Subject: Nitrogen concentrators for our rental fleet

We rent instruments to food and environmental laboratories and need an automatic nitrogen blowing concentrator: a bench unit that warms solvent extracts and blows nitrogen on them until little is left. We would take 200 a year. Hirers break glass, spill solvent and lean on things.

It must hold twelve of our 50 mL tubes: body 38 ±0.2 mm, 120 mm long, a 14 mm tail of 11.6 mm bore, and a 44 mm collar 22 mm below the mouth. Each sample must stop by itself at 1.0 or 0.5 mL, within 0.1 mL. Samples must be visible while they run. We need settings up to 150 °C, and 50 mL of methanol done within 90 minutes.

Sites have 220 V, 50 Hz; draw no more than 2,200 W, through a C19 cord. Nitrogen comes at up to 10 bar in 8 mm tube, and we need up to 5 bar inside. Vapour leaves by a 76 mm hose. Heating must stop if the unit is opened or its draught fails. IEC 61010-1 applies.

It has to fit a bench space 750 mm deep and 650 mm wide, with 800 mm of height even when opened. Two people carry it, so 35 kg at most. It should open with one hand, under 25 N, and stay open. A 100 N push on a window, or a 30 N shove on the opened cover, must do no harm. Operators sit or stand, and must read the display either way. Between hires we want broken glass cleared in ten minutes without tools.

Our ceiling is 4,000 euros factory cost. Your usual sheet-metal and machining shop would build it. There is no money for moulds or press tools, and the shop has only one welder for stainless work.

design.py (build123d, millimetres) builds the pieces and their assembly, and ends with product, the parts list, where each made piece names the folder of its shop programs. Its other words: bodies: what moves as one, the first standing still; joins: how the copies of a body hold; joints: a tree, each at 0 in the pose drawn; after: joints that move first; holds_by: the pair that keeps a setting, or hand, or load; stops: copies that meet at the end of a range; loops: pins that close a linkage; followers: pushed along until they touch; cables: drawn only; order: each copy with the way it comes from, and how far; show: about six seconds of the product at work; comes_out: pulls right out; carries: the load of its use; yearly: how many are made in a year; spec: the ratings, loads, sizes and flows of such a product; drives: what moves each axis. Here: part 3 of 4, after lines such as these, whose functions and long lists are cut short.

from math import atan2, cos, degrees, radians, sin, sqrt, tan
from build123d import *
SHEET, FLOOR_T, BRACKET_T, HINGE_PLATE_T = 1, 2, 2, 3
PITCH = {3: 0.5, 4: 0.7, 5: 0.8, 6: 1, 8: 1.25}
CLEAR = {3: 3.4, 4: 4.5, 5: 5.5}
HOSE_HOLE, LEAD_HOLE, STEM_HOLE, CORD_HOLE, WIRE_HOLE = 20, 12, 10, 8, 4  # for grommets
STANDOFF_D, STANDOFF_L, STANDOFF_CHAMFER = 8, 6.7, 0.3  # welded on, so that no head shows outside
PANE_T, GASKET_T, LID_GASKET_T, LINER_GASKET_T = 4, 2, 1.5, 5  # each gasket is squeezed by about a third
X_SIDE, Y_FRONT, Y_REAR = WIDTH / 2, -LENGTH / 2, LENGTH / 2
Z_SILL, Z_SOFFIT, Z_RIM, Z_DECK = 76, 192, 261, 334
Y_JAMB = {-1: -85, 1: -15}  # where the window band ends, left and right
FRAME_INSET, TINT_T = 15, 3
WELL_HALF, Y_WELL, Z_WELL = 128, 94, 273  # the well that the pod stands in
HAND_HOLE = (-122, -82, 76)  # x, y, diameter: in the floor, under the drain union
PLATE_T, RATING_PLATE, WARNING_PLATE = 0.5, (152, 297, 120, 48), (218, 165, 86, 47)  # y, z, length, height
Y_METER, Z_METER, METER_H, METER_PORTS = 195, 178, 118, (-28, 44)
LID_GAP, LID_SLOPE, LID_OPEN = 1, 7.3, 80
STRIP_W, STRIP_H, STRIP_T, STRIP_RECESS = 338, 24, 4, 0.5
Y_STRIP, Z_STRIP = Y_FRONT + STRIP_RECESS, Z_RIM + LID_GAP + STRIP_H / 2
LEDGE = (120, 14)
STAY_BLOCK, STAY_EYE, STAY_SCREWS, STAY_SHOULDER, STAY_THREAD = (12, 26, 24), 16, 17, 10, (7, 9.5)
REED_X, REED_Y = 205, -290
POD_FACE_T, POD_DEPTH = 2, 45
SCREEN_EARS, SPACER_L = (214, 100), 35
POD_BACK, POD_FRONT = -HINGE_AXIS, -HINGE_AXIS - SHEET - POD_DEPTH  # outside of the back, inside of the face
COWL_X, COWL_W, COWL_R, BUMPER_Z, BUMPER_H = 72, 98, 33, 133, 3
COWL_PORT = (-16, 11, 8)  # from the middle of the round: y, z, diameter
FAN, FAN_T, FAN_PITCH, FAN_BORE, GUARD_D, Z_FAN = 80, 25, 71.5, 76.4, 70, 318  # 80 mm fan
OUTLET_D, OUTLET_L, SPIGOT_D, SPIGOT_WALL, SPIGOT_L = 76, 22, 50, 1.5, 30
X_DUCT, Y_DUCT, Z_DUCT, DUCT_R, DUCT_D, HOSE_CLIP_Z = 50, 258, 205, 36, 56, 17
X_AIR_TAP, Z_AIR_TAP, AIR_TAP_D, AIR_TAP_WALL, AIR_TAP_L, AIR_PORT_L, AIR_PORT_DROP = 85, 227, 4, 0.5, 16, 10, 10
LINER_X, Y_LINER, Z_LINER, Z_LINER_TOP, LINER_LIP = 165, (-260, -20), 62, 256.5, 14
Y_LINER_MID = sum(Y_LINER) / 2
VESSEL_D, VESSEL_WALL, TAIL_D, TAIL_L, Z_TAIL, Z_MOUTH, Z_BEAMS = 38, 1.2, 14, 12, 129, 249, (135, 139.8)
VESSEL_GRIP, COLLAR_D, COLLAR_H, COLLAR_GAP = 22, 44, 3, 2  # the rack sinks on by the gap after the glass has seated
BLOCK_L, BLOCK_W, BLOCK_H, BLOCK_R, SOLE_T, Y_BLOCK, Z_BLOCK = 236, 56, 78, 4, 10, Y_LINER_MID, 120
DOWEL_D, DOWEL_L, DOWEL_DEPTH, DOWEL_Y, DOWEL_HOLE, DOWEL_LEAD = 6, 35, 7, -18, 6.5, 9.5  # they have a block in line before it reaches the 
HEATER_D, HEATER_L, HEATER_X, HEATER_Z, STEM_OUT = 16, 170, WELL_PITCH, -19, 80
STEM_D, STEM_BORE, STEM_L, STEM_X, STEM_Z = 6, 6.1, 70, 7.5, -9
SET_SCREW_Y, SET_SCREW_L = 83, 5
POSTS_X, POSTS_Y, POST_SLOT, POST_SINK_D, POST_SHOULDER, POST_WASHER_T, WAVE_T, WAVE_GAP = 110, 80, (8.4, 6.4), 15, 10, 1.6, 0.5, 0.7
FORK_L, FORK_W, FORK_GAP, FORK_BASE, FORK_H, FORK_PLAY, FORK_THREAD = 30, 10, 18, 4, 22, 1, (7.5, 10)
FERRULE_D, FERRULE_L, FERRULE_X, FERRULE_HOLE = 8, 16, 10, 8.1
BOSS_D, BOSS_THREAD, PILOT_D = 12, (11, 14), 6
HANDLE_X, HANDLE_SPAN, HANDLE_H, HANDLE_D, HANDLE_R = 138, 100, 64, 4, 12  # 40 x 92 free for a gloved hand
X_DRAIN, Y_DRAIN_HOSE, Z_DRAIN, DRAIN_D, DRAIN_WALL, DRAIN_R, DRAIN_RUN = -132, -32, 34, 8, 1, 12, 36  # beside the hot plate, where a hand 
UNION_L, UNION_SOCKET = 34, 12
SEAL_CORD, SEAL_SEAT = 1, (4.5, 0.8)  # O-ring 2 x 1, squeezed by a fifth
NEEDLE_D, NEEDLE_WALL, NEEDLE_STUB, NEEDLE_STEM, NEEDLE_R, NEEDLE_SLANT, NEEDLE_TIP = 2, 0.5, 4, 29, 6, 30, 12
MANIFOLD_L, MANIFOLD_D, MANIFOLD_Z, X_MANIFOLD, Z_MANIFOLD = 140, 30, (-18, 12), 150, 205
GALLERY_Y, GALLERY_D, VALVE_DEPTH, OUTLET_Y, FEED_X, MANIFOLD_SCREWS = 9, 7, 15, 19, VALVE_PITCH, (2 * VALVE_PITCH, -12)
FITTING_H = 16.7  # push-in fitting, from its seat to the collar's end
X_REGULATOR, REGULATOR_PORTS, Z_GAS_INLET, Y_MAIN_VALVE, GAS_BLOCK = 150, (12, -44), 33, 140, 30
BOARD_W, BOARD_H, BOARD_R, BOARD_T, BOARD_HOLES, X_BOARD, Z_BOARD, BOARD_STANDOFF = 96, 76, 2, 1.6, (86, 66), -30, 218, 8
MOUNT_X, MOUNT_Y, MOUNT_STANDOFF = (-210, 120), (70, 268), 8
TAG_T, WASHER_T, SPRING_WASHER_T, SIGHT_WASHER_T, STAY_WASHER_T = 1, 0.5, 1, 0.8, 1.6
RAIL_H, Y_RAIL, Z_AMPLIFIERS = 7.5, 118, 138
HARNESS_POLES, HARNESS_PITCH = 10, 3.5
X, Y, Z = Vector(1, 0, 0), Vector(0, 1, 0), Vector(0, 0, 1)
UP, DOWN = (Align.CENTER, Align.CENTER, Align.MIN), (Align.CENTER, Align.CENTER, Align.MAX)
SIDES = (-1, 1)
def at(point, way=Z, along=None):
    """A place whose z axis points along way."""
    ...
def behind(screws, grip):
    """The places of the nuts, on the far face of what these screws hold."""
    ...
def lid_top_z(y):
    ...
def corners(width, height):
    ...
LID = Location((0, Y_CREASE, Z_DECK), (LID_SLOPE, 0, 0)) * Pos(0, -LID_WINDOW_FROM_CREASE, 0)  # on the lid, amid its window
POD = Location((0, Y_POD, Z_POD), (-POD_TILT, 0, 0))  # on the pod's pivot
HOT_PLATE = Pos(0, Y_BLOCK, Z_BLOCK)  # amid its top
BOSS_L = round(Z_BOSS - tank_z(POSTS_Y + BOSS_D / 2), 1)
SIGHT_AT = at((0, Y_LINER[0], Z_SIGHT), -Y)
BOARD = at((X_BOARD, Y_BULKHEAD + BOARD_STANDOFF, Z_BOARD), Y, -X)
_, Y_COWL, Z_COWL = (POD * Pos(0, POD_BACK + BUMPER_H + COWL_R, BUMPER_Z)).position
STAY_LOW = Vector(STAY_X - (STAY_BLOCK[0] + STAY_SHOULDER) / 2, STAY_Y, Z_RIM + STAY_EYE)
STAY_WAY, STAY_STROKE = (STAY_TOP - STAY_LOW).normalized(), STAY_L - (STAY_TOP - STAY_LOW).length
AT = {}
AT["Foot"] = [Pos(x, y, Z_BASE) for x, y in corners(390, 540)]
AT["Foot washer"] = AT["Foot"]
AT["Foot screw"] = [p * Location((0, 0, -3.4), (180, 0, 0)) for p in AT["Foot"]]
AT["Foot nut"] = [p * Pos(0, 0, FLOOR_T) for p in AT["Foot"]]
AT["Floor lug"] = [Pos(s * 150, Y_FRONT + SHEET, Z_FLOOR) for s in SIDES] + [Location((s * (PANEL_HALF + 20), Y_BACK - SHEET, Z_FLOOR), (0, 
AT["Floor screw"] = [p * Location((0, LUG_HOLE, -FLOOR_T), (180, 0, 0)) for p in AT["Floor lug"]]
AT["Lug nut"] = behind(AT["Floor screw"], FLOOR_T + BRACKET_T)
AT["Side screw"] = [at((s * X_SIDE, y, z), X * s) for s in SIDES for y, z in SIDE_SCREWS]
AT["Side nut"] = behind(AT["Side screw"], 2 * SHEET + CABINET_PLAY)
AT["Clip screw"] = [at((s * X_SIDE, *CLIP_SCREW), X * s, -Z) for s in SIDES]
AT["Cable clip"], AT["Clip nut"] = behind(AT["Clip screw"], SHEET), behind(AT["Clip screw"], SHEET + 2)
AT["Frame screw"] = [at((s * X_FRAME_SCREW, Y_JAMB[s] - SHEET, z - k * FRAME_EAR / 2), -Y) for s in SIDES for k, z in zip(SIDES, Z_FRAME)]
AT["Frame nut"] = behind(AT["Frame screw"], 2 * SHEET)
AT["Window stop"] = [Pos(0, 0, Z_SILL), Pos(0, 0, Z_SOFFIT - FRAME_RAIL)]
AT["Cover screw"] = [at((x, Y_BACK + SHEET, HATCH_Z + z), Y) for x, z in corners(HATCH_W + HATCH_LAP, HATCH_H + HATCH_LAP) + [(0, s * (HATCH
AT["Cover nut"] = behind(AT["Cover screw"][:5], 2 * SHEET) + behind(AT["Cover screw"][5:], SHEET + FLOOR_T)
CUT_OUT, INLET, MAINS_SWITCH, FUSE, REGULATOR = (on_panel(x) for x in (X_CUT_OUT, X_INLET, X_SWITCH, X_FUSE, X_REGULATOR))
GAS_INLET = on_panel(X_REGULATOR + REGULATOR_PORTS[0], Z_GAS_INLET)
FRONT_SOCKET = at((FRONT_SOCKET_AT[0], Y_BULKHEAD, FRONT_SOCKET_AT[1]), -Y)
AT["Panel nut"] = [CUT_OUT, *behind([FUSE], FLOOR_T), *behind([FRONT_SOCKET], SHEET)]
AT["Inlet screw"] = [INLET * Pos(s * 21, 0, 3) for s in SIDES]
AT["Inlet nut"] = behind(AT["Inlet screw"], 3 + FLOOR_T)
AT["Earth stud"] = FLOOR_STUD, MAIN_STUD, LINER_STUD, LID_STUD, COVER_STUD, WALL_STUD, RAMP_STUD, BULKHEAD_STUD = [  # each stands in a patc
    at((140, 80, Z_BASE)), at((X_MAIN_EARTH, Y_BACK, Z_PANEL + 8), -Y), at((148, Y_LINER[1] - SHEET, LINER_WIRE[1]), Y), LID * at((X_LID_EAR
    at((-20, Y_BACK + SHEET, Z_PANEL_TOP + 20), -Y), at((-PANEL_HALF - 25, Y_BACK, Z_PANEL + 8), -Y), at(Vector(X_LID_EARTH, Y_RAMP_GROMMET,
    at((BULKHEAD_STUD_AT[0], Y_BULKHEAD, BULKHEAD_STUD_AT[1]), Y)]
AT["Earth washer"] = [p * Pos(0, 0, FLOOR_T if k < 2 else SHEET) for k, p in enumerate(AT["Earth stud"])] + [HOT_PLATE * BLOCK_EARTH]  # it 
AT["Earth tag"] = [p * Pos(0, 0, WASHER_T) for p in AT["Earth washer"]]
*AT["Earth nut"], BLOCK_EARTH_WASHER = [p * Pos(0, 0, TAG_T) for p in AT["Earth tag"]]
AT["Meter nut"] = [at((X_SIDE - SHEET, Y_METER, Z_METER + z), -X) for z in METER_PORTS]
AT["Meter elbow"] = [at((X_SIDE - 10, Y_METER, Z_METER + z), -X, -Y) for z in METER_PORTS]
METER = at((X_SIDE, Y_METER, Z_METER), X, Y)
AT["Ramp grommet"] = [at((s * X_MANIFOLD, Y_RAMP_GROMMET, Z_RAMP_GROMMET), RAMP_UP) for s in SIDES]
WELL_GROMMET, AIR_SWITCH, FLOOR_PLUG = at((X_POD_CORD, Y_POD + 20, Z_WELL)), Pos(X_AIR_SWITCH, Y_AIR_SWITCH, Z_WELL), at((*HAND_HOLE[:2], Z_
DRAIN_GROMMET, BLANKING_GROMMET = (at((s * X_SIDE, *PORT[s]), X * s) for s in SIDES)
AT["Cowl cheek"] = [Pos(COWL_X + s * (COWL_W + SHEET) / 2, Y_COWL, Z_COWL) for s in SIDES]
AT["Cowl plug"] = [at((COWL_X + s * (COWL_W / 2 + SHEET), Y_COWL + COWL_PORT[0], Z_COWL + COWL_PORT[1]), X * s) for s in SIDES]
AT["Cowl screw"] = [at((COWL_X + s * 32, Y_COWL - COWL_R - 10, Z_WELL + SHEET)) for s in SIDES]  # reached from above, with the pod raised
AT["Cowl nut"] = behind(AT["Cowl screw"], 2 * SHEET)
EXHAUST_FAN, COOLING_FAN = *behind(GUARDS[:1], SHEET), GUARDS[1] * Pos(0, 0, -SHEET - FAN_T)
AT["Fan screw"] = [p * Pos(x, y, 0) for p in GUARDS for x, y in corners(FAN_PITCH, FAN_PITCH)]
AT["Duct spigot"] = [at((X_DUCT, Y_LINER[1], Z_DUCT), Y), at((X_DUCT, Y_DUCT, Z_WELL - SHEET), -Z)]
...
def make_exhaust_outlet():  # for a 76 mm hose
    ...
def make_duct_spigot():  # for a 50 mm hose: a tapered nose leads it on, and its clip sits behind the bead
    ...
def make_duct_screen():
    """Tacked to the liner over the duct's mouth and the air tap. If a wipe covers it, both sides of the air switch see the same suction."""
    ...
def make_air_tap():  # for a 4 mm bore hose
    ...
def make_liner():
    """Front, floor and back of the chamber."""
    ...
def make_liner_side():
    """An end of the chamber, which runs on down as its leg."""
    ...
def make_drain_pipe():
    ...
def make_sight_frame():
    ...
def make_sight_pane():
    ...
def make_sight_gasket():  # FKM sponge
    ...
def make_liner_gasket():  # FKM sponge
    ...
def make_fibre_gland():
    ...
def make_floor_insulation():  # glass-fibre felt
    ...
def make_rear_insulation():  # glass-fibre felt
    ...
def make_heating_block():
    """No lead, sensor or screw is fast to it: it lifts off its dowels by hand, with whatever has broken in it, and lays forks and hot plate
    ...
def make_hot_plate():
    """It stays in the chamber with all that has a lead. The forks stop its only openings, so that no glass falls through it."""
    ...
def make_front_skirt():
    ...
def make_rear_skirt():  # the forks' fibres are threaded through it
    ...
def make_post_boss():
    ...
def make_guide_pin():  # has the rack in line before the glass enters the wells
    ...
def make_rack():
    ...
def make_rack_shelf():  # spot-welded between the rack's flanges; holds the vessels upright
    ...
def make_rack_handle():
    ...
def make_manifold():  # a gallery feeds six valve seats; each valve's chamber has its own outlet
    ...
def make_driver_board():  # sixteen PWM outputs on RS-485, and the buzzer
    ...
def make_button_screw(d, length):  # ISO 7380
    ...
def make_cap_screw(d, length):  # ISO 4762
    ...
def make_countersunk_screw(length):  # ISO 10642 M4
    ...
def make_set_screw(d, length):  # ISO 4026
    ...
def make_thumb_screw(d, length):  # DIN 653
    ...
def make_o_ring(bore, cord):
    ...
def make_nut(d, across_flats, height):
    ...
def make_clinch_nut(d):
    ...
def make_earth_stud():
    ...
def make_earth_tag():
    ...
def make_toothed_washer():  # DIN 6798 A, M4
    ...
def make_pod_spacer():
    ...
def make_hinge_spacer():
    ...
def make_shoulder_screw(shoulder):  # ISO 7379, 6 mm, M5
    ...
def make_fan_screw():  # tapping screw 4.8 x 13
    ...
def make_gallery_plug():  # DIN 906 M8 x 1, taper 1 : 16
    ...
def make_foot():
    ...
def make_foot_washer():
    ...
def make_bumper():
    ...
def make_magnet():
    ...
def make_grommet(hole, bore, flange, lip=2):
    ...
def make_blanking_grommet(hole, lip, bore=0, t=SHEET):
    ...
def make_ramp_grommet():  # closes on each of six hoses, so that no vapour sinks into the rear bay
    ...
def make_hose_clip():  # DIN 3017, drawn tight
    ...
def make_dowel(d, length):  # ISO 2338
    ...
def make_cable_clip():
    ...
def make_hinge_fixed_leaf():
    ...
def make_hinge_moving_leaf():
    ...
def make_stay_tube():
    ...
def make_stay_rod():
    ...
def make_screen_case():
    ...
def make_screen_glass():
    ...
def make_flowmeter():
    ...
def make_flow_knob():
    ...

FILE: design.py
def make_fitting(tube_d):
    """Straight push-in fitting, M5."""
    r = tube_d / 2
    with BuildPart() as fitting:
        revolve(half_section([(0, -4), (2, -4), (2.5, -3.5), (2.5, 0), (r + 2.9, 0), (r + 2.9, 14.5), (r + 1, 14.5), (r + 1, 15.6), (r + 2, 15.6), (r + 2, FITTING_H), (0, FITTING_H)]))
        extrude(hexagon(tube_d + 6), amount=4)
        Hole(1.25)
        holes([Pos(0, 0, FITTING_H)], tube_d + 0.2, 13)
    return fitting.part


def make_elbow():
    with BuildPart() as elbow:
        revolve(half_section([(0, -4), (2, -4), (2.5, -3.5), (2.5, 0), (4.5, 0), (4.5, 16), (0, 16)]))
        extrude(hexagon(10), amount=4)
        with Locations(at((-5, 0, 12), X)):
            Cylinder(6, 25, align=UP)
        holes([Pos()], 2.5, 13)
        holes([at((20, 0, 12), X)], 6.2, 14)
        holes([at((20, 0, 12), X)], 2.5, 21)
    return elbow.part


def make_gas_inlet():
    with BuildPart() as coupling:
        revolve(half_section([(2, -14), (8, -14), (8, 0), (7, 0), (7, 13), (2, 13)]))  # M16 x 1.5
        extrude(hexagon(19), amount=4)
        Hole(2)
        holes([Pos(0, 0, 13)], 8.2, 11)
        holes([Pos(0, 0, -14)], 6.2, 11)
    return coupling.part


def make_regulator():  # its filter is a sintered element, as dry nitrogen needs no bowl; it vents what rises above its setting
    x, z = REGULATOR_PORTS
    ports = [Pos(s * x, 0, z) for s in SIDES]
    with BuildPart() as regulator:
        extrude(Pos(0, 0, -FLOOR_T) * rounded(44, GAS_BLOCK, 4), amount=-GAS_BLOCK)
        revolve(half_section([(0, -FLOOR_T), (11, -FLOOR_T), (11, 5), (0, 5)]))  # M22 x 1
        with Locations(*ports):
            Cylinder(6, 12, align=UP)
        holes(ports, 6.2, 11)
        holes([Pos(0, 0, 5)], 5, 6)
    return regulator.part


def make_regulator_knob():
    with BuildPart() as knob:
        revolve(half_section([(0, -1), (2.5, -1), (2.5, 5.5), (10, 5.5), (10, 17), (8, 19), (0, 19)]))
        with PolarLocations(10.6, 16):
            Cylinder(1.1, 40, mode=Mode.SUBTRACT)
    return knob.part


def make_main_valve():  # a push-in port for 6 mm tube at each end
    with BuildPart() as valve:
        Box(GAS_BLOCK, GAS_BLOCK, GAS_BLOCK)
        with Locations(at((0, 0, 0), Y)):
            Cylinder(6, GAS_BLOCK + 24)
            Hole(2)
        holes([at((0, s * (GAS_BLOCK / 2 + 12), 0), Y) for s in SIDES], 6.2, 11)
        holes(GAS_UNIT_HOLES, 4, 9)
        extrude(Pos(0, 0, 15) * rounded(26, 28, 4), amount=32)
        extrude(Pos(0, 0, 47) * hexagon(10), amount=4)
    return valve.part


def make_air_switch():  # closes on the fall of pressure along the duct: its stub feels the cowl, its nipple the air tap
    with BuildPart() as switch:
        extrude(Pos(0, 0, -SHEET) * rounded(30, 30, 6), amount=-18)
        revolve(half_section([(0, -SHEET), (4, -SHEET), (4, 8), (0, 8)]))  # M8 x 1
        holes([Pos(0, 0, 8)], 3, 12)
        with Locations(at((0, -15, -AIR_PORT_DROP), -Y)):
            Cylinder(AIR_TAP_D / 2, AIR_PORT_L, align=UP)
            Hole(1, AIR_PORT_L)
        box((-4, 4), (-3, 3), (-23, -19))  # outlet of its leads
    return switch.part


def make_channel_valve():
    with BuildPart() as valve:
        revolve(half_section([(0, -VALVE_DEPTH), (3, -VALVE_DEPTH), (3, -7), (4.5, -7), (5, -6.5), (5, 0), (6, 0), (6, 5), (7.5, 5), (7.5, 33), (6.5, 34), (0, 34)]))
        extrude(hexagon(16), amount=5)
        holes([Pos(0, 0, -VALVE_DEPTH)], 2, 5)
        holes([at((0, 0, OUTLET_Y - MANIFOLD_D), Y)], 2)
    return valve.part


def make_transmitter():
    with BuildPart() as sensor:
        revolve(half_section([(0, -4), (2, -4), (2.5, -3.5), (2.5, 0), (5, 0), (5, 6), (7.5, 6), (7.5, 36), (4, 40), (0, 40)]))
        extrude(hexagon(12), amount=6)
        holes([Pos()], 1.5)
    return sensor.part


def make_drain_union():
    r = DRAIN_D / 2
    with BuildPart() as union:
        Cylinder(6, UNION_L, align=UP)
        for z in (0, UNION_L - 11):
            extrude(Pos(0, 0, z) * hexagon(14), amount=11)
        Hole(r - DRAIN_WALL)
        holes([Pos(), Pos(0, 0, UNION_L)], DRAIN_D, UNION_SOCKET)
    return union.part


def make_drain_tap():
    with BuildPart() as tap:
        revolve(half_section([(3, -2), (4, -2), (4, -14), (5.5, -14), (5.5, 0), (8, 0), (8, 8), (11, 10), (11, 20), (10, 20), (10, 23), (11, 23), (11, 42), (8, 42), (8, 30), (3, 30)]))
        box((-3, 3), (-20, -8), (9, 21))  # wing
    return tap.part


def make_duct():  # its legs are cut to length
    with BuildPart() as duct:
        with BuildLine(Plane.YZ):
            FilletPolyline((Y_LINER[1] + 4, Z_DUCT), (Y_DUCT, Z_DUCT), (Y_DUCT, Z_WELL - 5), radius=DUCT_R)
        with BuildSketch(Plane((0, Y_LINER[1] + 4, Z_DUCT), z_dir=Y)):
            Circle(DUCT_D / 2)
            Circle(SPIGOT_D / 2, mode=Mode.SUBTRACT)
        sweep()
    return duct.part


def make_fan_frame():
    with BuildPart() as frame:
        extrude(rounded(FAN, FAN, 4), amount=FAN_T)
        Hole(FAN_BORE / 2)
        Cylinder(17, 3, align=UP)
        for angle in (45, -45):
            Box(FAN_BORE + 2, 3, 3, rotation=(0, 0, angle), align=UP)
        revolve(half_section([(0, 3), (4, 3), (4, 15), (5, 15), (5, 18), (0, 18)]))  # bearing tube
        holes([Pos(x, y, 0) for x, y in corners(FAN_PITCH, FAN_PITCH)], 4.3, FAN_T)
    return frame.part


def make_fan_rotor():
    with BuildPart() as rotor:
        with PolarLocations(26, 7):
            with Locations(Location((0, 0, 14), (40, 0, 0))):
                Box(20, 24, 1.2)
        revolve(half_section([(4.04, 4), (17.5, 4), (17.5, 24), (0, 24), (0, 18.1), (5.1, 18.1), (5.1, 14.9), (4.04, 14.9)]))
    return rotor.part


def make_heater():  # heated only inside the hot plate
    r = HEATER_D / 2 - 0.02
    with BuildPart() as heater:
        revolve(half_section([(0, -HEATER_L), (r - 0.5, -HEATER_L), (r, 0.5 - HEATER_L), (r, STEM_OUT), (5, STEM_OUT), (5, STEM_OUT + 6), (0, STEM_OUT + 6)]))
    return heater.part


def make_stem(end_d):
    """A sensor in a steel sheath, with a sleeve where its lead or capillary leaves."""
    r = STEM_D / 2
    with BuildPart() as stem:
        revolve(half_section([(0, -STEM_L), (r - 1, -STEM_L), (r, 1 - STEM_L), (r, STEM_OUT - 6), (end_d / 2, STEM_OUT - 4), (end_d / 2, STEM_OUT + 10), (0, STEM_OUT + 10)]))
    return stem.part


def tabs(places, root, tip):
    """Push-on tabs of 6.3 mm."""
    for x, y in places:
        box((x - 3.15, x + 3.15), (y - 0.4, y + 0.4), (root, tip))


def make_cut_out():  # its contacts lie outside the chamber, and it is reset from behind the cabinet
    with BuildPart() as switch:
        extrude(Pos(0, 0, -FLOOR_T) * rounded(38, 34, 3), amount=-32)
        revolve(half_section([(0, -FLOOR_T), (6, -FLOOR_T), (6, 8), (2.5, 8), (2.5, 11), (0, 11)]))  # M12 x 1, and the button
        tabs([(s * 10, 6) for s in SIDES], -34, -42)
    return switch.part


def make_fuse_holder():
    with BuildPart() as holder:
        revolve(half_section([(0, -40), (5.5, -40), (5.5, -12), (6, -12), (6, 0), (8, 0), (8, 2), (7, 2), (7, 10), (0, 10)]))  # M12 x 1
        box((-7, 7), (-0.6, 0.6), (8.5, 10), Mode.SUBTRACT)  # the cap's slot
        tabs([(0, s * 3.5) for s in SIDES], -40, -47)
    return holder.part


def make_front_socket():  # IEC 61076-2-101 M12, keyed
    with BuildPart() as socket:
        revolve(half_section([(0, -10), (6, -10), (6, 0), (6.5, 0), (6.5, 15), (0, 15)]))
        extrude(hexagon(17), amount=3)
        holes([Pos(0, 0, 15)], 10, 10)
        box((4, 6), (-0.9, 0.9), (5, 15))  # key
    return socket.part


def make_front_plug():
    with BuildPart() as plug:
        revolve(half_section([(0, 5), (5, 5), (5, 15), (7.5, 15), (7.5, 45), (4, 55), (0, 55)]))
        box((3.9, 6), (-1, 1), (5, 15), Mode.SUBTRACT)
    return plug.part


def make_harness_plug(poles):
    with BuildPart() as plug:
        Box(poles * HARNESS_PITCH - 0.2, 12, 16, align=UP)
        with GridLocations(HARNESS_PITCH, 0, poles, 1):
            Cylinder((HARNESS_PITCH - 1) / 2, 3, align=DOWN)
    return plug.part


def make_fibre_fork():  # its two beams cross the vessel's tail at 0.5 and 1.0 mL
    x = FORK_GAP / 2
    with BuildPart() as fork:
        with BuildSketch():
            SlotOverall(FORK_L, FORK_W)
        extrude(amount=FORK_H)
        box((-x, x), (-FORK_W, FORK_W), (FORK_BASE, FORK_H), Mode.SUBTRACT)
        with Locations((FERRULE_X, 0, 0)):
            Cylinder(FERRULE_D / 2, FERRULE_L, align=DOWN)  # it clocks the fork in the plate
        holes([at((0, 0, z - Z_BLOCK), X) for z in Z_BEAMS], 1.5, x + 1)
        holes([Pos()], CLEAR[4], FORK_BASE)
    return fork.part


def make_vessel():  # it stands in the well by its cone, and the rack lifts it by its collar
    r, tail, wall, top = VESSEL_D / 2, TAIL_D / 2, VESSEL_WALL, Z_MOUTH - Z_TAIL
    tip, collar = TAIL_L - tail, top - VESSEL_GRIP
    with BuildPart() as vessel:
        revolve(half_section([(0, 0), (tail - 1.5, 0), (tail, 1.5), (tail, tip + tail), (r, tip + r), (r, collar - COLLAR_H), (COLLAR_D / 2, collar - COLLAR_H), (COLLAR_D / 2, collar - 1), (r, collar), (r, top),
                              (r - wall, top), (r - wall, tip + r + 0.5), (tail - wall, tip + tail + 0.5), (tail - wall, 2), (tail - 2, wall), (0, wall)]))
    return vessel.part


def make_rail(length):  # EN 60715 top-hat rail 35 x 7.5
    with BuildPart() as rail:
        with BuildSketch(Plane.YZ):
            Polygon((0, 0), (13.5, 0), (13.5, RAIL_H - 1), (17.5, RAIL_H - 1), (17.5, RAIL_H), (12.5, RAIL_H), (12.5, 1), (0, 1), align=None)
            mirror(about=Plane.YZ)
        extrude(amount=length / 2, both=True)
        holes([Pos(s * (length / 2 - 25), 0, 0) for s in SIDES], CLEAR[4])
    return rail.part


def make_rail_unit(width, length, height, shoulder, terminals=0):
    """A case that snaps on the top-hat rail, with a row of terminals on each shoulder."""
    y = length / 2
    with BuildPart() as unit:
        with BuildSketch(Plane.YZ):
            Polygon((0, 0), (17.55, 0), (17.55, -1.05), (17, -1.05), (17.9, -3), (20, -3), (20, 0), (y, 0), (y, shoulder), (y - 14, shoulder), (y - 14, height), (0, height), align=None)
            mirror(about=Plane.YZ)
        extrude(amount=width / 2, both=True)
        if terminals:
            holes([Pos((k + 0.5) * width / terminals - width / 2, s * (y - 7), shoulder) for s in SIDES for k in range(terminals)], min(4, width / terminals - 1), 3)
    return unit.part


def make_supply():  # its maker allows a screw 2 mm into the base
    with BuildPart() as supply:
        Box(159, 97, 30, align=UP)
        box((62.5, 79.5), (-48.5, 48.5), (16, 30), Mode.SUBTRACT)
        holes([Pos(71, 9.5 * k, 16) for k in range(-3, 4)], 6, 2)
        for k in range(-6, 6):
            box((9 * k - 2, 9 * k + 2), (-38, 38), (29, 30), Mode.SUBTRACT)
        holes([Pos(x, y, 0) for x, y in SUPPLY_HOLES], 3, 5)
    return supply.part


def make_relay():
    with BuildPart() as relay:
        Box(60, 45, 23, align=UP)
        for s in SIDES:
            box((s * 19, s * 30), (-5, 5), (3, 23), Mode.SUBTRACT)
        holes([Pos(s * RELAY_PITCH / 2, 0, 0) for s in SIDES], CLEAR[4])
        holes([Pos(x, y, 23) for x, y in corners(46, 27)], 8, 2)
    return relay.part


def make_filter():
    with BuildPart() as case:
        extrude(rounded(60, 46, 4), amount=30)
        extrude(rounded(FILTER_PITCH + 10, 14, 4), amount=1)
        with Locations(*[FILTER.inverse() * p for p in AT["Filter conductor"]]):
            Box(60, 6, 1, mode=Mode.SUBTRACT)
        holes([Pos(s * FILTER_PITCH / 2, 0, 0) for s in SIDES], CLEAR[4])
    return case.part


def make_filter_conductor():
    with BuildPart() as conductor:
        Box(74, 6, 1)
    return conductor.part


def make_inlet():  # IEC 60320 C20
    with BuildPart() as inlet:
        extrude(rounded(53, 31, 5), amount=3)
        extrude(rounded(32, 24, 2), amount=-20)
        extrude(Pos(0, 0, 3) * rounded(29, 21, 3), amount=-19, mode=Mode.SUBTRACT)
        for x, y in ((-6.5, 4), (6.5, 4), (0, -4)):
            box((x - 2.5, x + 2.5), (y - 1, y + 1), (-26, -2))
        holes([Pos(s * 21, 0, 0) for s in SIDES], CLEAR[3])
    return inlet.part


def make_mains_switch():
    with BuildPart() as switch:
        extrude(rounded(25, 33, 1), amount=2)
        extrude(rounded(22, 30, 1), amount=-20)
        with BuildSketch(Plane.YZ):
            Polygon((-12, 2), (12, 2), (12, 3), (0, 3.5), (-12, 6), align=None)  # rocker
            for s in SIDES:
                Polygon((s * 14, -FLOOR_T - 0.05), (s * 15.6, -FLOOR_T - 0.05), (s * 14, -12), align=None)  # barbs
        extrude(amount=8, both=True)
        tabs(corners(11, 16), -20, -26)
    return switch.part


def make_reed_switch():
    with BuildPart() as switch:
        revolve(half_section([(0, -10), (4.6, -10), (5.5, -SHEET - 0.05), (5, -SHEET - 0.05), (5, 0), (7, 0), (7, 2), (5, 2), (5, 26), (0, 26)]))
    return switch.part

def make_lamp():
    with BuildPart() as lamp:
        Box(240, 10, 6, align=DOWN)
        chamfer(lamp.edges().filter_by(Axis.X).group_by(Axis.Z)[0], 2)
    return lamp.part


if __name__ == "__main__":
    m3x4, m3x6, m3x8, m4x6, m4x8, m4x10, m5x8 = (make_button_screw(*size) for size in ((3, 4), (3, 6), (3, 8), (4, 6), (4, 8), (4, 10), (5, 8)))
    sunk, clinch3, clinch4, clinch5 = make_countersunk_screw(12), make_clinch_nut(3), make_clinch_nut(4), make_clinch_nut(5)
    standoff, fixed_leaf, moving_leaf, nut4 = make_standoff(), make_hinge_fixed_leaf(), make_hinge_moving_leaf(), make_nut(4, 7, 3.2)
    hose_grommet, lead_grommet, cord_grommet = make_grommet(HOSE_HOLE, 15, 25), make_grommet(LEAD_HOLE, 8, 16), make_grommet(CORD_HOLE, 5, 12, 1.8)
    fan_frame, fan_rotor, stem_grommet = make_fan_frame(), make_fan_rotor(), make_grommet(STEM_HOLE, 5.5, 13)
    fitting4, nut12, z_pane = make_fitting(4), make_nut(12, 18, 6), (Z_SILL + Z_SOFFIT) / 2

    def placed(name, piece):
        return [place * piece for place in AT[name]]

    assembly = Compound(children=[
        Pos() * make_shell(),  # Shell-1
        Pos() * make_plinth(),  # Plinth-1
        Pos() * make_deck(),  # Deck-1
        Pos() * make_well(),  # Well-1
        Pos() * make_rear_wall(),  # Rear wall-1
        Pos() * make_rear_cover(),  # Rear cover-1
        Pos() * make_sill(),  # Sill-1
        Pos() * make_soffit(),  # Soffit-1
        *placed("Window stop", make_window_stop()),  # Window stop
        Pos() * make_window_frame(),  # Window frame-1
        at((0, Y_FRONT + FRAME_INSET, z_pane), -Y) * make_front_pane(),  # Front pane-1
        at((FRAME_INSET - X_SIDE, Y_JAMB[-1] - 2.7 - SIDE_PANE[-1] / 2, z_pane), -X) * make_left_pane(),  # Left pane-1
        at((X_SIDE - FRAME_INSET, Y_JAMB[1] - 2.7 - SIDE_PANE[1] / 2, z_pane), X) * make_right_pane(),  # Right pane-1
        at((X_SIDE, *RATING_PLATE[:2]), X) * make_rating_plate(),  # Rating plate-1
        at((-X_SIDE, *WARNING_PLATE[:2]), -X) * make_warning_plate(),  # Warning plate-1
        *placed("Floor lug", make_floor_lug()),  # Floor lug
        *placed("Hinge plate", make_hinge_plate()),  # Hinge plate
        Pos() * make_pod_beam(),  # Pod beam-1
        *placed("Hinge nut", clinch4),  # Hinge nut
        *placed("Pod stop", standoff),  # Pod stop
        *placed("Duct spigot", make_duct_spigot()),  # Duct spigot
        *placed("Lug nut", clinch4),  # Lug nut
        *placed("Frame nut", clinch3),  # Frame nut
        *placed("Frame screw", m3x6),  # Frame screw
        *placed("Cover nut", clinch4),  # Cover nut
        *placed("Cover screw", m4x6),  # Cover screw
        *placed("Side screw", m4x6),  # Side screw
        *placed("Clip screw", m4x8),  # Clip screw
        *placed("Cable clip", make_cable_clip()),  # Cable clip
        *placed("Clip nut", nut4),  # Clip nut
        *placed("Ramp grommet", make_ramp_grommet()),  # Ramp grommet
        WELL_GROMMET * cord_grommet,  # Well grommet-1
        *placed("Wire grommet", make_grommet(WIRE_HOLE, 2.4, 7, 1.5)),  # Wire grommet
        AIR_SWITCH * make_air_switch(),  # Air switch-1
        AIR_SWITCH * make_nut(8, 13, 4),  # Air switch nut-1
        DRAIN_GROMMET * make_blanking_grommet(HOSE_HOLE, 1.2, DRAIN_D),  # Drain grommet-1
        BLANKING_GROMMET * make_blanking_grommet(HOSE_HOLE, 1.2),  # Blanking grommet-1
        Pos() * make_lid_gasket(),  # Lid gasket-1
        Pos(REED_X, REED_Y, Z_RIM) * make_reed_switch(),  # Lid switch-1
        LAMP * make_lamp(),  # Lamp-1
        METER * make_flowmeter(),  # Flowmeter-1
        METER * Pos(0, METER_PORTS[0], 12) * make_flow_knob(),  # Flow knob-1
        *placed("Meter nut", nut12),  # Meter nut
        *placed("Meter elbow", make_elbow()),  # Meter elbow
        GAS_INLET * make_gas_inlet(),  # Gas inlet-1
        behind([GAS_INLET], FLOOR_T)[0] * make_nut(16, 24, 8),  # Gas inlet nut-1
        INLET * make_inlet(),  # Mains inlet-1
        *placed("Inlet screw", m3x8),  # Inlet screw
        *placed("Inlet nut", clinch3),  # Inlet nut
        MAINS_SWITCH * make_mains_switch(),  # Mains switch-1
        FUSE * make_fuse_holder(),  # Fuse holder-1
        CUT_OUT * make_cut_out(),  # Thermal cut out-1
        *placed("Panel nut", nut12),  # Panel nut
        *placed("Earth stud", make_earth_stud()),  # Earth stud
        *placed("Earth tag", make_earth_tag()),  # Earth tag
        *placed("Earth washer", make_toothed_washer()),  # Earth washer
        *placed("Earth nut", nut4),  # Earth nut
        TAP * make_drain_tap(),  # Drain tap-1
        Pos() * make_cowl(),  # Cowl-1
        *placed("Cowl cheek", make_cowl_cheek()),  # Cowl cheek
        *placed("Cowl plug", make_blanking_grommet(COWL_PORT[2], 0.8)),  # Cowl plug
        at((COWL_X, Y_COWL + COWL_R, Z_FAN), Y) * make_exhaust_outlet(),  # Exhaust outlet-1
        *placed("Cowl screw", m4x6),  # Cowl screw
        *placed("Cowl nut", clinch4),  # Cowl nut
        EXHAUST_FAN * fan_frame,  # Exhaust fan frame-1
        EXHAUST_FAN * fan_rotor,  # Exhaust fan rotor-1
        COOLING_FAN * fan_frame,  # Fan frame-1
        COOLING_FAN * fan_rotor,  # Fan rotor-1
        *placed("Fan screw", make_fan_screw()),  # Fan screw
        Pos(X_DUCT, 0, 0) * make_duct(),  # Exhaust duct-1
        *placed("Hose clip", make_hose_clip()),  # Hose clip
        POD * make_pod_face(),  # Pod face-1
        POD * make_pod_wall(),  # Pod wall-1
        POD * make_pod_back(),  # Pod back-1
        SCREEN * make_screen_case(),  # Touch screen-1
        SCREEN * make_screen_glass(),  # Touch screen glass-1
        POD * at((COWL_X, POD_BACK, BUMPER_Z), -Y) * make_bumper(),  # Pod bumper-1
        *placed("Pod standoff", standoff),  # Pod standoff
        *placed("Pod spacer", make_pod_spacer()),  # Pod spacer
        *placed("Pod back screw", m4x6),  # Pod back screw
        *placed("Pod face screw", m4x8),  # Pod face screw
        *placed("Hinge spacer", make_hinge_spacer()),  # Hinge spacer
        *placed("Pod hinge screw", sunk),  # Pod hinge screw
        POD_GROMMET * cord_grommet,  # Pod grommet-1
        *placed("Pod hinge fixed leaf", fixed_leaf),  # Pod hinge fixed leaf
        *placed("Pod hinge moving leaf", moving_leaf),  # Pod hinge moving leaf
        *placed("Well hinge screw", sunk),  # Well hinge screw
        Pos() * make_lid_top(),  # Lid top-1
        Pos() * make_lid_skirt(),  # Lid skirt-1
        LID * make_lid_frame(),  # Lid frame-1
        LID * Pos(0, 0, -SHEET - (STANDOFF_L + PANE_T) / 2) * make_lid_pane(),  # Lid pane-1
        at((0, Y_STRIP, Z_STRIP), -Y) * make_handle_strip(),  # Handle strip-1
        Pos() * make_handle_baffle(),  # Handle baffle-1
        Pos(0, Y_FRONT + SHEET + LEDGE[1] / 2, Z_RIM + LID_GAP + STRIP_H + 0.4) * make_finger_ledge(),  # Finger ledge-1
        LID * at((REED_X, (LID.inverse() * Pos(0, REED_Y, lid_top_z(REED_Y))).position.Y, -SHEET), -Z) * make_magnet(),  # Lid magnet-1
        *placed("Handle lug", make_handle_lug()),  # Handle lug
        *placed("Handle nut", clinch4),  # Handle nut
        *placed("Handle screw", m4x8),  # Handle screw
        *placed("Lid standoff", standoff),  # Lid standoff
        *placed("Lid pane gasket", make_lid_pane_gasket()),  # Lid pane gasket
        *placed("Lid frame screw", m4x6),  # Lid frame screw
        *placed("Lid grommet", hose_grommet),  # Lid grommet
        *placed("Gas bar", make_gas_bar()),  # Gas bar
        *placed("Bar screw", m4x10),  # Bar screw
        *placed("Bar fitting", fitting4),  # Bar fitting
        *placed("Needle seal", make_o_ring(NEEDLE_D, SEAL_CORD)),  # Needle seal
        *placed("Needle hub", make_needle_hub()),  # Needle hub
        *placed("Needle", make_needle()),  # Needle
        *placed("Needle screw", make_thumb_screw(4, 10)),  # Needle screw
        *placed("Lid hinge fixed leaf", fixed_leaf),  # Lid hinge fixed leaf
        *placed("Lid hinge moving leaf", moving_leaf),  # Lid hinge moving leaf
        *placed("Deck hinge screw", sunk),  # Deck hinge screw
        *placed("Lid hinge screw", sunk),  # Lid hinge screw
        at(STAY_LOW, STAY_WAY) * make_stay_rod(),  # Stay rod-1
        at(STAY_LOW - STAY_WAY * STAY_STROKE, STAY_WAY) * make_stay_tube(),  # Stay tube-1
        STAY_FOOT * make_stay_foot(),  # Stay foot-1
        STAY_HEAD * make_stay_head(),  # Stay head-1
        *placed("Stay seat", make_stay_seat()),  # Stay seat
        *placed("Stay pin", make_shoulder_screw(STAY_SHOULDER)),  # Stay pin
        *placed("Stay washer", tube(12, 2.8, STAY_WASHER_T)),  # Stay washer
        *placed("Stay foot screw", m4x8),  # Stay foot screw
        *placed("Stay head screw", make_cap_screw(4, 30)),  # Stay head screw
        Pos() * make_floor(),  # Floor-1
        *placed("Foot", make_foot()),  # Foot
        *placed("Foot washer", make_foot_washer()),  # Foot washer
        *placed("Foot screw", m5x8),  # Foot screw
        *placed("Foot nut", clinch5),  # Foot nut
        *placed("Floor screw", m4x8),  # Floor screw
        FLOOR_PLUG * make_blanking_grommet(HAND_HOLE[2], 2, t=FLOOR_T),  # Floor plug-1
        Pos() * make_liner(),  # Liner-1
        *placed("Liner side", make_liner_side()),  # Liner side
        *placed("Liner nut", clinch4),  # Liner nut
        *placed("Liner screw", m4x6),  # Liner screw
        *placed("Liner grommet", hose_grommet),  # Liner grommet
        *placed("Probe grommet", stem_grommet),  # Probe grommet
        at((X_DUCT, Y_LINER[1] - SHEET, Z_DUCT), -Y) * make_duct_screen(),  # Duct screen-1
        AIR_TAP * make_air_tap(),  # Air tap-1
        AIR_GROMMET * stem_grommet,  # Air grommet-1
        LEG_GROMMET * lead_grommet,  # Leg grommet-1
        Pos(0, Y_LINER_MID, (Z_LINER_TOP + Z_RIM - SHEET - LINER_GASKET_T) / 2) * make_liner_gasket(),  # Liner gasket-1
        DRAIN * make_drain_pipe(),  # Drain pipe-1
        UNION * make_drain_union(),  # Drain union-1
        *placed("Floor insulation", make_floor_insulation()),  # Floor insulation
        Pos() * make_rear_insulation(),  # Rear insulation-1
        SIGHT_AT * Pos(0, 0, STANDOFF_L) * make_sight_frame(),  # Sight frame-1
        SIGHT_AT * Pos(0, 0, (STANDOFF_L - PANE_T) / 2) * make_sight_pane(),  # Sight pane-1
        *placed("Sight gasket", make_sight_gasket()),  # Sight gasket
        *placed("Sight standoff", standoff),  # Sight standoff
        *placed("Sight washer", tube(9, 2.35, SIGHT_WASHER_T)),  # Sight washer
        *placed("Sight screw", m4x8),  # Sight screw
        *placed("Fibre gland", make_fibre_gland()),  # Fibre gland
        *placed("Heating block", make_heating_block()),  # Heating block
        HOT_PLATE * make_hot_plate(),  # Hot plate-1
        *placed("Block dowel", make_dowel(DOWEL_D, DOWEL_L)),  # Block dowel
        *placed("Post boss", make_post_boss()),  # Post boss
        *placed("Post washer", tube(12, 2.8, POST_WASHER_T)),  # Post washer
        *placed("Post spring", tube(12, 2.8, WAVE_T)),  # Post spring
        *placed("Post screw", make_shoulder_screw(POST_SHOULDER)),  # Post screw
        *placed("Heater", make_heater()),  # Heater
        *placed("Heater screw", make_set_screw(4, SET_SCREW_L)),  # Heater screw
        BULB * make_stem(3),  # Cut out bulb-1
        PROBE * make_stem(8),  # Temperature probe-1
        BLOCK_EARTH_WASHER * tube(9, 2.35, SPRING_WASHER_T),  # Block earth washer-1
        BLOCK_EARTH_WASHER * Pos(0, 0, SPRING_WASHER_T) * m4x10,  # Block earth screw-1
        *placed("Fibre fork", make_fibre_fork()),  # Fibre fork
        *placed("Fork screw", m4x10),  # Fork screw
        *placed("Guide pin", make_guide_pin()),  # Guide pin
        Pos(0, Y_LINER_MID, 0) * make_front_skirt(),  # Front skirt-1
        Pos(0, Y_LINER_MID, 0) * make_rear_skirt(),  # Rear skirt-1
        RACK * make_rack(),  # Rack-1
        SHELF * make_rack_shelf(),  # Rack shelf-1
        *placed("Rack handle", make_rack_handle()),  # Rack handle
        *placed("Handle sleeve", tube(2 * HANDLE_D, HANDLE_D / 2 + 0.1, HANDLE_SPAN - 2 * HANDLE_R)),  # Handle sleeve
        *placed("Vessel", make_vessel()),  # Vessel
        Pos() * make_bulkhead(),  # Bulkhead-1
        *placed("Bulkhead nut", clinch4),  # Bulkhead nut
        *placed("Bulkhead screw", m4x6),  # Bulkhead screw
        *placed("Side nut", clinch4),  # Side nut
        *placed("Bulkhead grommet", hose_grommet),  # Bulkhead grommet
        FRONT_SOCKET * make_front_socket(),  # Front socket-1
        FRONT_SOCKET * make_front_plug(),  # Front plug-1
        *placed("Manifold", make_manifold()),  # Manifold
        *placed("Channel valve", make_channel_valve()),  # Channel valve
        *placed("Valve fitting", fitting4),  # Valve fitting
        *placed("Feed fitting", make_fitting(6)),  # Feed fitting
        *placed("Gallery plug", make_gallery_plug()),  # Gallery plug
        TRANSMITTER * make_transmitter(),  # Pressure transmitter-1
        *placed("Manifold screw", make_cap_screw(4, 35)),  # Manifold screw
        *placed("Manifold nut", clinch4),  # Manifold nut
        BOARD * make_driver_board(),  # Driver board-1
        *placed("Board standoff", tube(4.2, 0.6, BOARD_STANDOFF)),  # Board standoff
        *placed("Board screw", m3x6),  # Board screw
        SENSOR_RAIL * make_rail(SENSOR_RAIL_L),  # Sensor rail-1
        CONTROL_RAIL * make_rail(CONTROL_RAIL_L),  # Control rail-1
        *placed("Rail screw", m4x6),  # Rail screw
        *placed("Rail nut", clinch4),  # Rail nut
        *placed("Amplifier", make_rail_unit(9.8, 70, 33, 29)),  # Amplifier
        Pos() * make_mounting_plate(),  # Mounting plate-1
        *placed("Mount standoff", tube(7.1, 1.55, MOUNT_STANDOFF)),  # Mount standoff
        *placed("Mount screw", m4x8),  # Mount screw
        PLC * make_rail_unit(140, 90, 54, 36, 40),  # PLC-1
        ANALOG * make_rail_unit(36, 90, 54, 36, 10),  # Analogue module-1
        TERMINALS * make_rail_unit(36, 60, 38, 30, 6),  # Terminal block-1
        CONTACTOR * make_rail_unit(18, 84, 58, 40, 2),  # Heater contactor-1
        HARNESS * make_rail_unit(HARNESS_POLES * HARNESS_PITCH, 60, 38, 30, HARNESS_POLES),  # Harness socket-1

        HARNESS_PLUG * make_harness_plug(8),  # Harness plug-1
        FAN_PLUG * make_harness_plug(2),  # Fan plug-1
        SUPPLY * make_supply(),  # Power supply-1
        *placed("Supply screw", m3x4),  # Supply screw
        RELAY * make_relay(),  # Solid state relay-1
        FILTER * make_filter(),  # Mains filter-1
        *placed("Filter conductor", make_filter_conductor()),  # Filter conductor
        *placed("Unit screw", m4x8),  # Unit screw
        *placed("Unit nut", clinch4),  # Unit nut
        Pos() * make_gas_bracket(),  # Gas bracket-1
        REGULATOR * make_regulator(),  # Filter regulator-1
        REGULATOR * make_regulator_knob(),  # Regulator knob-1
        REGULATOR * make_nut(22, 27, 4),  # Regulator nut-1
        MAIN_VALVE * make_main_valve(),  # Main valve-1
        *placed("Gas unit screw", m4x8),  # Gas unit screw
        *placed("Gas bracket screw", m4x8),  # Gas bracket screw
        *placed("Gas bracket nut", clinch4),  # Gas bracket nut
    ])


# ---------------------------------------------------------------- the product
def every(*names):
    return [f"{name}-{k + 1}" for name in names for k in range(len(AT.get(name, [0])))]


def some(name, *numbers):
    return [f"{name}-{k}" for k in numbers]


def thread(d, start, end, male=False, pitch=None):
    return {"male": male, "d": d, "pitch": pitch or PITCH[d], "from": list(start), "to": list(end)}


def ports(places, d, depth, pitch=None):
    return [thread(d, p.position, (p * Pos(0, 0, -depth)).position, pitch=pitch) for p in places]


def made(name, material, finish, **more):
    return {name: {"folder": more.pop("folder", name.lower().replace(" ", "_")), "material": material, "finish": finish, **more}}


def unit(name, sold_as, material, finish, grams, **more):
    return {name: {"bought": sold_as, "material": material, "finish": finish, "grams": grams, **more}}


def standard(size, *names, **more):
    return {name: {"bought": size, **more} for name in names}


WHITE, GREY, BLACK = "#e6e6e6 paint", "#4c5b59 paint", "#1c1e20 paint"
TINT = "#5d97ad clear"
STEEL, STAINLESS, ALUMINIUM = "steel DC01", "stainless steel 304", "aluminium 6061-T6"
M5_STUD, SHOULDER_THREAD = [thread(5, (0, 0, 0), (0, 0, -4), True)], [thread(5, (0, 0, -2.4), (0, 0, -9.5), True)]
LID_HINGE, POD_HINGE = (f"torque hinge 40 x 40, 1.2 N m, countersunk for M4, {finish}" for finish in ("chromed", "black"))
GAS_SPRING, SCREEN_UNIT = "lid stay: gas strut 6/15 with an end stop, 60 N, 365 mm between its eyes, 150 mm of travel", "touch screen 8 inch, 800 x 480, 24 V 7 W, RS-485"
METER_UNIT, FAN_UNIT = "panel flowmeter 4 to 40 L/min with needle valve, 10 bar", "brushless fan motor with impeller, 80 x 80 x 25, 24 V 2.4 W, 64 m3/h, ribbed frame"
EXHAUST_UNIT = "brushless fan motor with impeller, potted IP68, 80 x 80 x 25, 24 V 8.6 W, 135 m3/h, 200 Pa, ribbed frame"
REGULATOR_UNIT = "relieving filter regulator 5 um, 10 bar in, 0 to 5 bar out, panel thread M22 x 1, for 6 mm tube"
FILTER_UNIT = "EMI line filter in a moulded case, 250 V 16 A"
FOOT_UNIT = "rubber foot 25 x 12, screw hole M5, 14 kg"
HARD_CLINCH = {"material": "stainless steel 17-4PH", "finish": "stainless steel"}  # age-hardened, the kind that clinches into 304 sheet

PIECES = {}
for name in ("Shell", "Plinth", "Deck", "Well", "Rear wall", "Rear cover", "Sill", "Soffit", "Window stop", "Floor lug", "Hinge plate", "Pod beam", "Lid top", "Lid skirt", "Finger ledge", "Handle lug", "Stay seat"):
    PIECES |= made(name, STEEL, WHITE)
for name in ("Window frame", "Pod face", "Pod wall", "Pod back", "Cowl", "Cowl cheek"):
    PIECES |= made(name, STEEL, GREY)
for name in ("Liner", "Liner side", "Drain pipe", "Sight frame", "Lid frame", "Guide pin", "Rack", "Rack shelf", "Rack handle", "Duct spigot", "Duct screen", "Air tap", "Front skirt", "Rear skirt"):
    PIECES |= made(name, STAINLESS, "stainless steel")
for name in ("Lid standoff", "Pod standoff", "Sight standoff", "Pod stop"):
    PIECES |= made(name, STAINLESS, "stainless steel", folder="standoff", threads=ports([Pos(0, 0, STANDOFF_L)], 4, STANDOFF_L))
for name in ("Front pane", "Left pane", "Right pane"):
    PIECES |= made(name, "acrylic", TINT)
for name in ("Lid grommet", "Liner grommet", "Bulkhead grommet"):
    PIECES |= unit(name, "grommet for a 20 mm hole, 20 x 15, 1 mm panel", "rubber FKM", "black rubber", 2, flexible=True)
for name in ("Well grommet", "Pod grommet"):
    PIECES |= unit(name, "grommet for an 8 mm hole, 8 x 5, 1 mm panel", "rubber FKM", "black rubber", 0.5, flexible=True)
for name, size, grams in (("Leg grommet", "12 mm hole, 12 x 8", 0.9), ("Probe grommet", "10 mm hole, 10 x 5.5", 0.7), ("Air grommet", "10 mm hole, 10 x 5.5", 0.7),
                          ("Wire grommet", "4 mm hole, 4 x 2.4", 0.15), ("Ramp grommet", "20 mm hole, 6 holes of 4", 3)):
    PIECES |= unit(name, f"grommet for a {size}, 1 mm panel", "rubber FKM", "black rubber", grams, flexible=True)
for name in ("Lid gasket", "Liner gasket", "Lid pane gasket", "Sight gasket"):
    PIECES |= made(name, "foam", "#b8b8b8 foam" if name == "Lid gasket" else "black foam")
for name in ("Bar fitting", "Valve fitting"):
    PIECES |= unit(name, "push-in fitting M5, 4 mm tube, straight, 10 bar", "brass", "nickel", 6, threads=M5_STUD)
PIECES |= {
    **made("Bulkhead", STEEL, BLACK), **made("Handle baffle", STEEL, BLACK), **made("Handle strip", "aluminium 5052-H32", GREY),
    **made("Floor", "aluminium 5052-H32", WHITE), **made("Stay foot", ALUMINIUM, "aluminium"), **made("Stay head", ALUMINIUM, "aluminium"),
    **made("Post boss", STAINLESS, "stainless steel", threads=ports([Pos(0, 0, BOSS_L)], 5, BOSS_THREAD[0])),
    **made("Exhaust outlet", "mild steel S235", GREY), **made("Gas bracket", "galvanised steel DX51D", "zinc steel"), **made("Mounting plate", "aluminium 5052-H32", "aluminium"),
    **made("Rating plate", "aluminium 5052-H32", "aluminium"), **made("Warning plate", "aluminium 5052-H32", "aluminium"),
    **made("Fibre gland", "rubber FKM", "black rubber"), **made("Floor insulation", "felt", "grey felt"), **made("Rear insulation", "felt", "black felt"),
    **made("Heating block", ALUMINIUM, "#39444a paint"),  # the colour of its PTFE coat
    **made("Hot plate", ALUMINIUM, "aluminium"), **made("Gas bar", ALUMINIUM, "aluminium"), **made("Manifold", ALUMINIUM, "aluminium"),
    **made("Needle hub", "stainless steel 316", "stainless steel"), **made("Needle", "stainless steel 316", "stainless steel"),
    **made("Driver board", "FR4", "green"),
    **standard("ISO7380 M3x4", "Supply screw"), **standard("ISO7380 M3x6", "Board screw"), **standard("ISO7380 M3x8", "Inlet screw"), **standard("TAPPING 4.8x13", "Fan screw"),
    **standard("ISO7380 M3x6", "Frame screw", finish="stainless steel"), **standard("ORING 2x1", "Needle seal", material="rubber FKM"),
    **standard("ISO7380 M4x6", "Cover screw", "Side screw", "Cowl screw", "Pod back screw", "Lid frame screw", "Liner screw", "Bulkhead screw", "Rail screw", finish="stainless steel"),
    **standard("ISO7380 M4x8", "Clip screw", "Pod face screw", "Sight screw", "Handle screw", "Stay foot screw", "Floor screw", "Mount screw", "Unit screw", "Gas unit screw", "Gas bracket screw", finish="stainless steel"),
    **standard("ISO7380 M5x8", "Foot screw"), **standard("ISO7380 M4x10", "Bar screw", "Fork screw", "Block earth screw", finish="stainless steel"),
    **standard("ISO10642 M4x12", "Deck hinge screw", "Lid hinge screw", "Well hinge screw", "Pod hinge screw", finish="stainless steel"),
    **standard("ISO4762 M4x30", "Stay head screw", finish="stainless steel"),
    **standard("ISO4762 M4x35", "Manifold screw"), **standard("ISO2338 6x35", "Block dowel", finish="stainless steel"), **standard("DIN137 M6", "Post spring", finish="stainless steel"),
    **standard("ISO4026 M4x5", "Heater screw", finish="stainless steel"), **standard("NYLON M6", "Stay washer"),
    **standard("ISO4032 M4", "Clip nut", "Earth nut"), **standard("ISO4035 M8x1", "Air switch nut"), **standard("ISO4035 M12x1", "Meter nut", "Panel nut"), **standard("ISO4035 M16x1.5", "Gas inlet nut"),
    **standard("CLINCH M3", "Inlet nut", "Frame nut"), **standard("CLINCH M5", "Foot nut"),
    **standard("CLINCH M4", "Lug nut", "Cover nut", "Cowl nut", "Handle nut", "Hinge nut", "Bulkhead nut", "Side nut", "Manifold nut", "Rail nut", "Unit nut", "Gas bracket nut"),
    **standard("STANDOFF M3x8", "Board standoff"), **standard("STANDOFF M4x8", "Mount standoff"),
    **standard("CLINCH M4", "Liner nut", **HARD_CLINCH), **standard("STUD M4x12", "Earth stud", **HARD_CLINCH),
    **standard("FOOT 10x3", "Pod bumper"), **standard("MAGNET 10x3", "Lid magnet"),
    **unit("Foot", FOOT_UNIT, "rubber", "black rubber", 5), **unit("Foot washer", FOOT_UNIT, "zinc steel", "zinc steel", 0.8),
    **unit("Earth tag", "ring terminal M4, 1.5 mm2", "copper", "tin", 1), **unit("Cable clip", "nylon P-clip 6 mm, M4", "PA6", "white plastic", 1),
    **unit("Earth washer", "toothed lock washer DIN 6798 A, M4", "spring steel", "zinc steel", 0.1),
    **unit("Block earth washer", "conical spring washer DIN 6796, M4, 4.3 x 9 x 1", "stainless spring steel 301", "stainless steel", 0.4),
    **unit("Needle screw", "knurled thumb screw M4 x 10, low, head 16 x 3.5", "stainless steel 303", "stainless steel", 6.2, threads=[thread(4, (0, 0, 0), (0, 0, -10), True)]),
    **unit("Hose clip", "worm-drive hose clip 40 to 60, band 9, DIN 3017", STAINLESS, "stainless steel", 19),
    **unit("Floor plug", "blanking grommet for a 76 mm hole, 2 mm panel", "rubber", "black rubber", 30, flexible=True),
    **unit("Sight washer", "ptfe washer M4, 4.3 x 9 x 0.8", "PTFE", "white plastic", 0.09),
    **unit("Post washer", "ptfe washer M6, 6.4 x 12 x 1.6", "PTFE", "white plastic", 0.28),
    **unit("Post screw", "shoulder screw 6 x 10, M5, ISO 7379, A2", STAINLESS, "stainless steel", 5.9, threads=SHOULDER_THREAD),
    **unit("Gallery plug", "taper screw plug DIN906 M8x1, steel, hexagon socket 4", "mild steel S235", "blackened steel", 2.5, threads=[{**thread(8, (0, 0, 0), (0, 0, -8), True, 1), "taper": "1:16"}]),
    **unit("Drain grommet", "grommet for a 20 mm hole, 20 x 8, 1 mm panel", "rubber", "black rubber", 2, flexible=True),
    **unit("Handle sleeve", "silicone sleeve 3.8 x 8, 76 long, 200 C", "silicone", "black rubber", 3.5),
    **unit("Blanking grommet", "blanking grommet for a 20 mm hole, 1 mm panel", "rubber", "black rubber", 2, flexible=True),
    **unit("Cowl plug", "blanking grommet for an 8 mm hole, 1 mm panel", "rubber", "black rubber", 0.3, flexible=True),
    **unit("Pod spacer", "hexagon spacer M4 x 35, male and female", "brass", "nickel", 11, threads=[thread(4, (0, 0, 0), (0, 0, -8), True), *ports([Pos(0, 0, SPACER_L)], 4, 9)]),
    **unit("Stay pin", "shoulder screw 6 x 10, M5, ISO 7379, 12.9", "alloy steel 12.9", "blackened steel", 5.9, threads=SHOULDER_THREAD),  # set in threadlocker
    **unit("Lid hinge fixed leaf", LID_HINGE, "zinc", "chrome", 38), **unit("Lid hinge moving leaf", LID_HINGE, "zinc", "chrome", 27),
    **unit("Pod hinge fixed leaf", POD_HINGE, "zinc", "black paint", 38), **unit("Pod hinge moving leaf", POD_HINGE, "zinc", "black paint", 27),
    **unit("Hinge spacer", "hexagon spacer M4 x 45, female at both ends", "brass", "nickel", 14, threads=ports([at((0, 0, 0), -Z), Pos(0, 0, POD_DEPTH)], 4, 9)),
    **unit("Stay tube", GAS_SPRING, "mild steel S235", "black paint", 90), **unit("Stay rod", GAS_SPRING, "steel C45", "chrome", 47),
    **unit("Touch screen", SCREEN_UNIT, "PC-ABS", "black plastic", 420), **unit("Touch screen glass", SCREEN_UNIT, "glass", "#45464d plastic", 80),
    **unit("Lid pane", "toughened glass 346 x 216 x 4, ground edges", "glass", "clear", 745), **unit("Sight pane", "toughened glass 244 x 86 x 4, ground edges", "glass", "clear", 210),
    **unit("Vessel", "borosilicate concentration tube 50 mL, 38 +-0.2 x 120, with a collar and a 1 mL tail", "glass", "clear", 36),
    **unit("Flowmeter", METER_UNIT, "acrylic", "clear", 55, threads=[t for y in METER_PORTS for t in (thread(12, (0, y, 0), (0, y, -10), True, 1), thread(5, (0, y, -10), (0, y, -5)))]),
    **unit("Flow knob", METER_UNIT, "ABS", "black plastic", 12),
    **unit("Feed fitting", "push-in fitting M5, 6 mm tube, straight, 10 bar", "brass", "nickel", 8, threads=M5_STUD),
    **unit("Meter elbow", "one-touch angle connector for 6 mm tube, M5 stud, 10 bar", "brass", "nickel", 7, threads=M5_STUD),
    **unit("Gas inlet", "push-in bulkhead union M16 x 1.5, 8 to 6 mm tube, 10 bar", "brass", "nickel", 30, threads=[thread(16, (0, 0, 0), (0, 0, -14), True, 1.5)]),
    **unit("Filter regulator", REGULATOR_UNIT, "aluminium", "aluminium", 110, threads=[thread(22, (0, 0, -FLOOR_T), (0, 0, 5), True, 1)]), **unit("Regulator knob", REGULATOR_UNIT, "POM", "black plastic", 6),
    **unit("Regulator nut", "panel nut M22 x 1, 27 across flats, 4 high", "brass", "nickel", 8, threads=ports([Pos(0, 0, 4)], 22, 4, 1)),
    **unit("Air switch", "differential air pressure switch, closes at 35 Pa, 24 V 0.5 A, stub M8 x 1 and nipple 4", "PBT-GF30", "black plastic", 20, threads=[thread(8, (0, 0, -SHEET), (0, 0, 8), True, 1)]),
    **unit("Main valve", "solenoid valve 2/2, shut at rest, 24 V 4 W, 10 bar, for 6 mm tube", "aluminium", "black plastic", 130, threads=ports(GAS_UNIT_HOLES, 4, 9)),
    **unit("Channel valve", "proportional cartridge solenoid valve 2/2, shut at rest, M10 x 1, 24 V 2 W", STAINLESS, "blackened steel", 32, threads=[thread(10, (0, 0, 0), (0, 0, -7), True, 1)]),
    **unit("Pressure transmitter", "pressure sensor 0 to 10 bar, M5, 24 V, 4 to 20 mA", STAINLESS, "stainless steel", 35, threads=M5_STUD),
    **unit("Drain tap", "drain tap with a compression end for 8 mm tube", "brass", "chrome", 70), **unit("Drain union", "compression union for 8 mm tube", "stainless steel 316", "stainless steel", 28),
    **unit("Exhaust duct", "silicone elbow hose 50 mm, FKM lined", "silicone", "grey rubber", 180),
    **unit("Fan frame", FAN_UNIT, "PBT-GF30", "black plastic", 48), **unit("Fan rotor", FAN_UNIT, "PBT-GF30", "dark grey plastic", 30),
    **unit("Exhaust fan frame", EXHAUST_UNIT, "PBT-GF30", "black plastic", 85), **unit("Exhaust fan rotor", EXHAUST_UNIT, "PBT-GF30", "dark grey plastic", 45),
    **unit("Heater", "heating cartridge 16 mm, 250 long with a cold end of 85, 230 V 1000 W, potted with silicone leads", STAINLESS, "stainless steel", 220),
    **unit("Thermal cut out", "capillary thermal cut-out 170 C, hand reset, 250 V 16 A, neck M12 x 1", "PA6-GF30 V0", "black plastic", 55, threads=[thread(12, (0, 0, -FLOOR_T), (0, 0, 8), True, 1)]),
    **unit("Cut out bulb", "bulb of the capillary cut-out, in a sheath 6 x 150", STAINLESS, "stainless steel", 16),
    **unit("Temperature probe", "Pt100 temperature sensor, sheath 6 x 150, 250 C", STAINLESS, "stainless steel", 20),
    **unit("Fibre fork", "fibre-optic fork head, two beams, gap 18, four glass fibres in a 6 mm PTFE sheath, 200 C", "aluminium", "aluminium", 14),
    **unit("Amplifier", "fibre-optic sensor amplifier, two channels, 24 V 0.8 W, for 35 mm rail", "PC", "dark grey plastic", 22),
    **unit("Sensor rail", "top-hat rail 35 x 7.5, 230 long", "zinc steel", "zinc steel", 75), **unit("Control rail", "top-hat rail 35 x 7.5, 300 long", "zinc steel", "zinc steel", 98),
    **unit("PLC", "PLC controller 24 V 8 W, 32 inputs, 8 outputs, two RS-485 ports", "PC-ABS V0", "light grey plastic", 350),
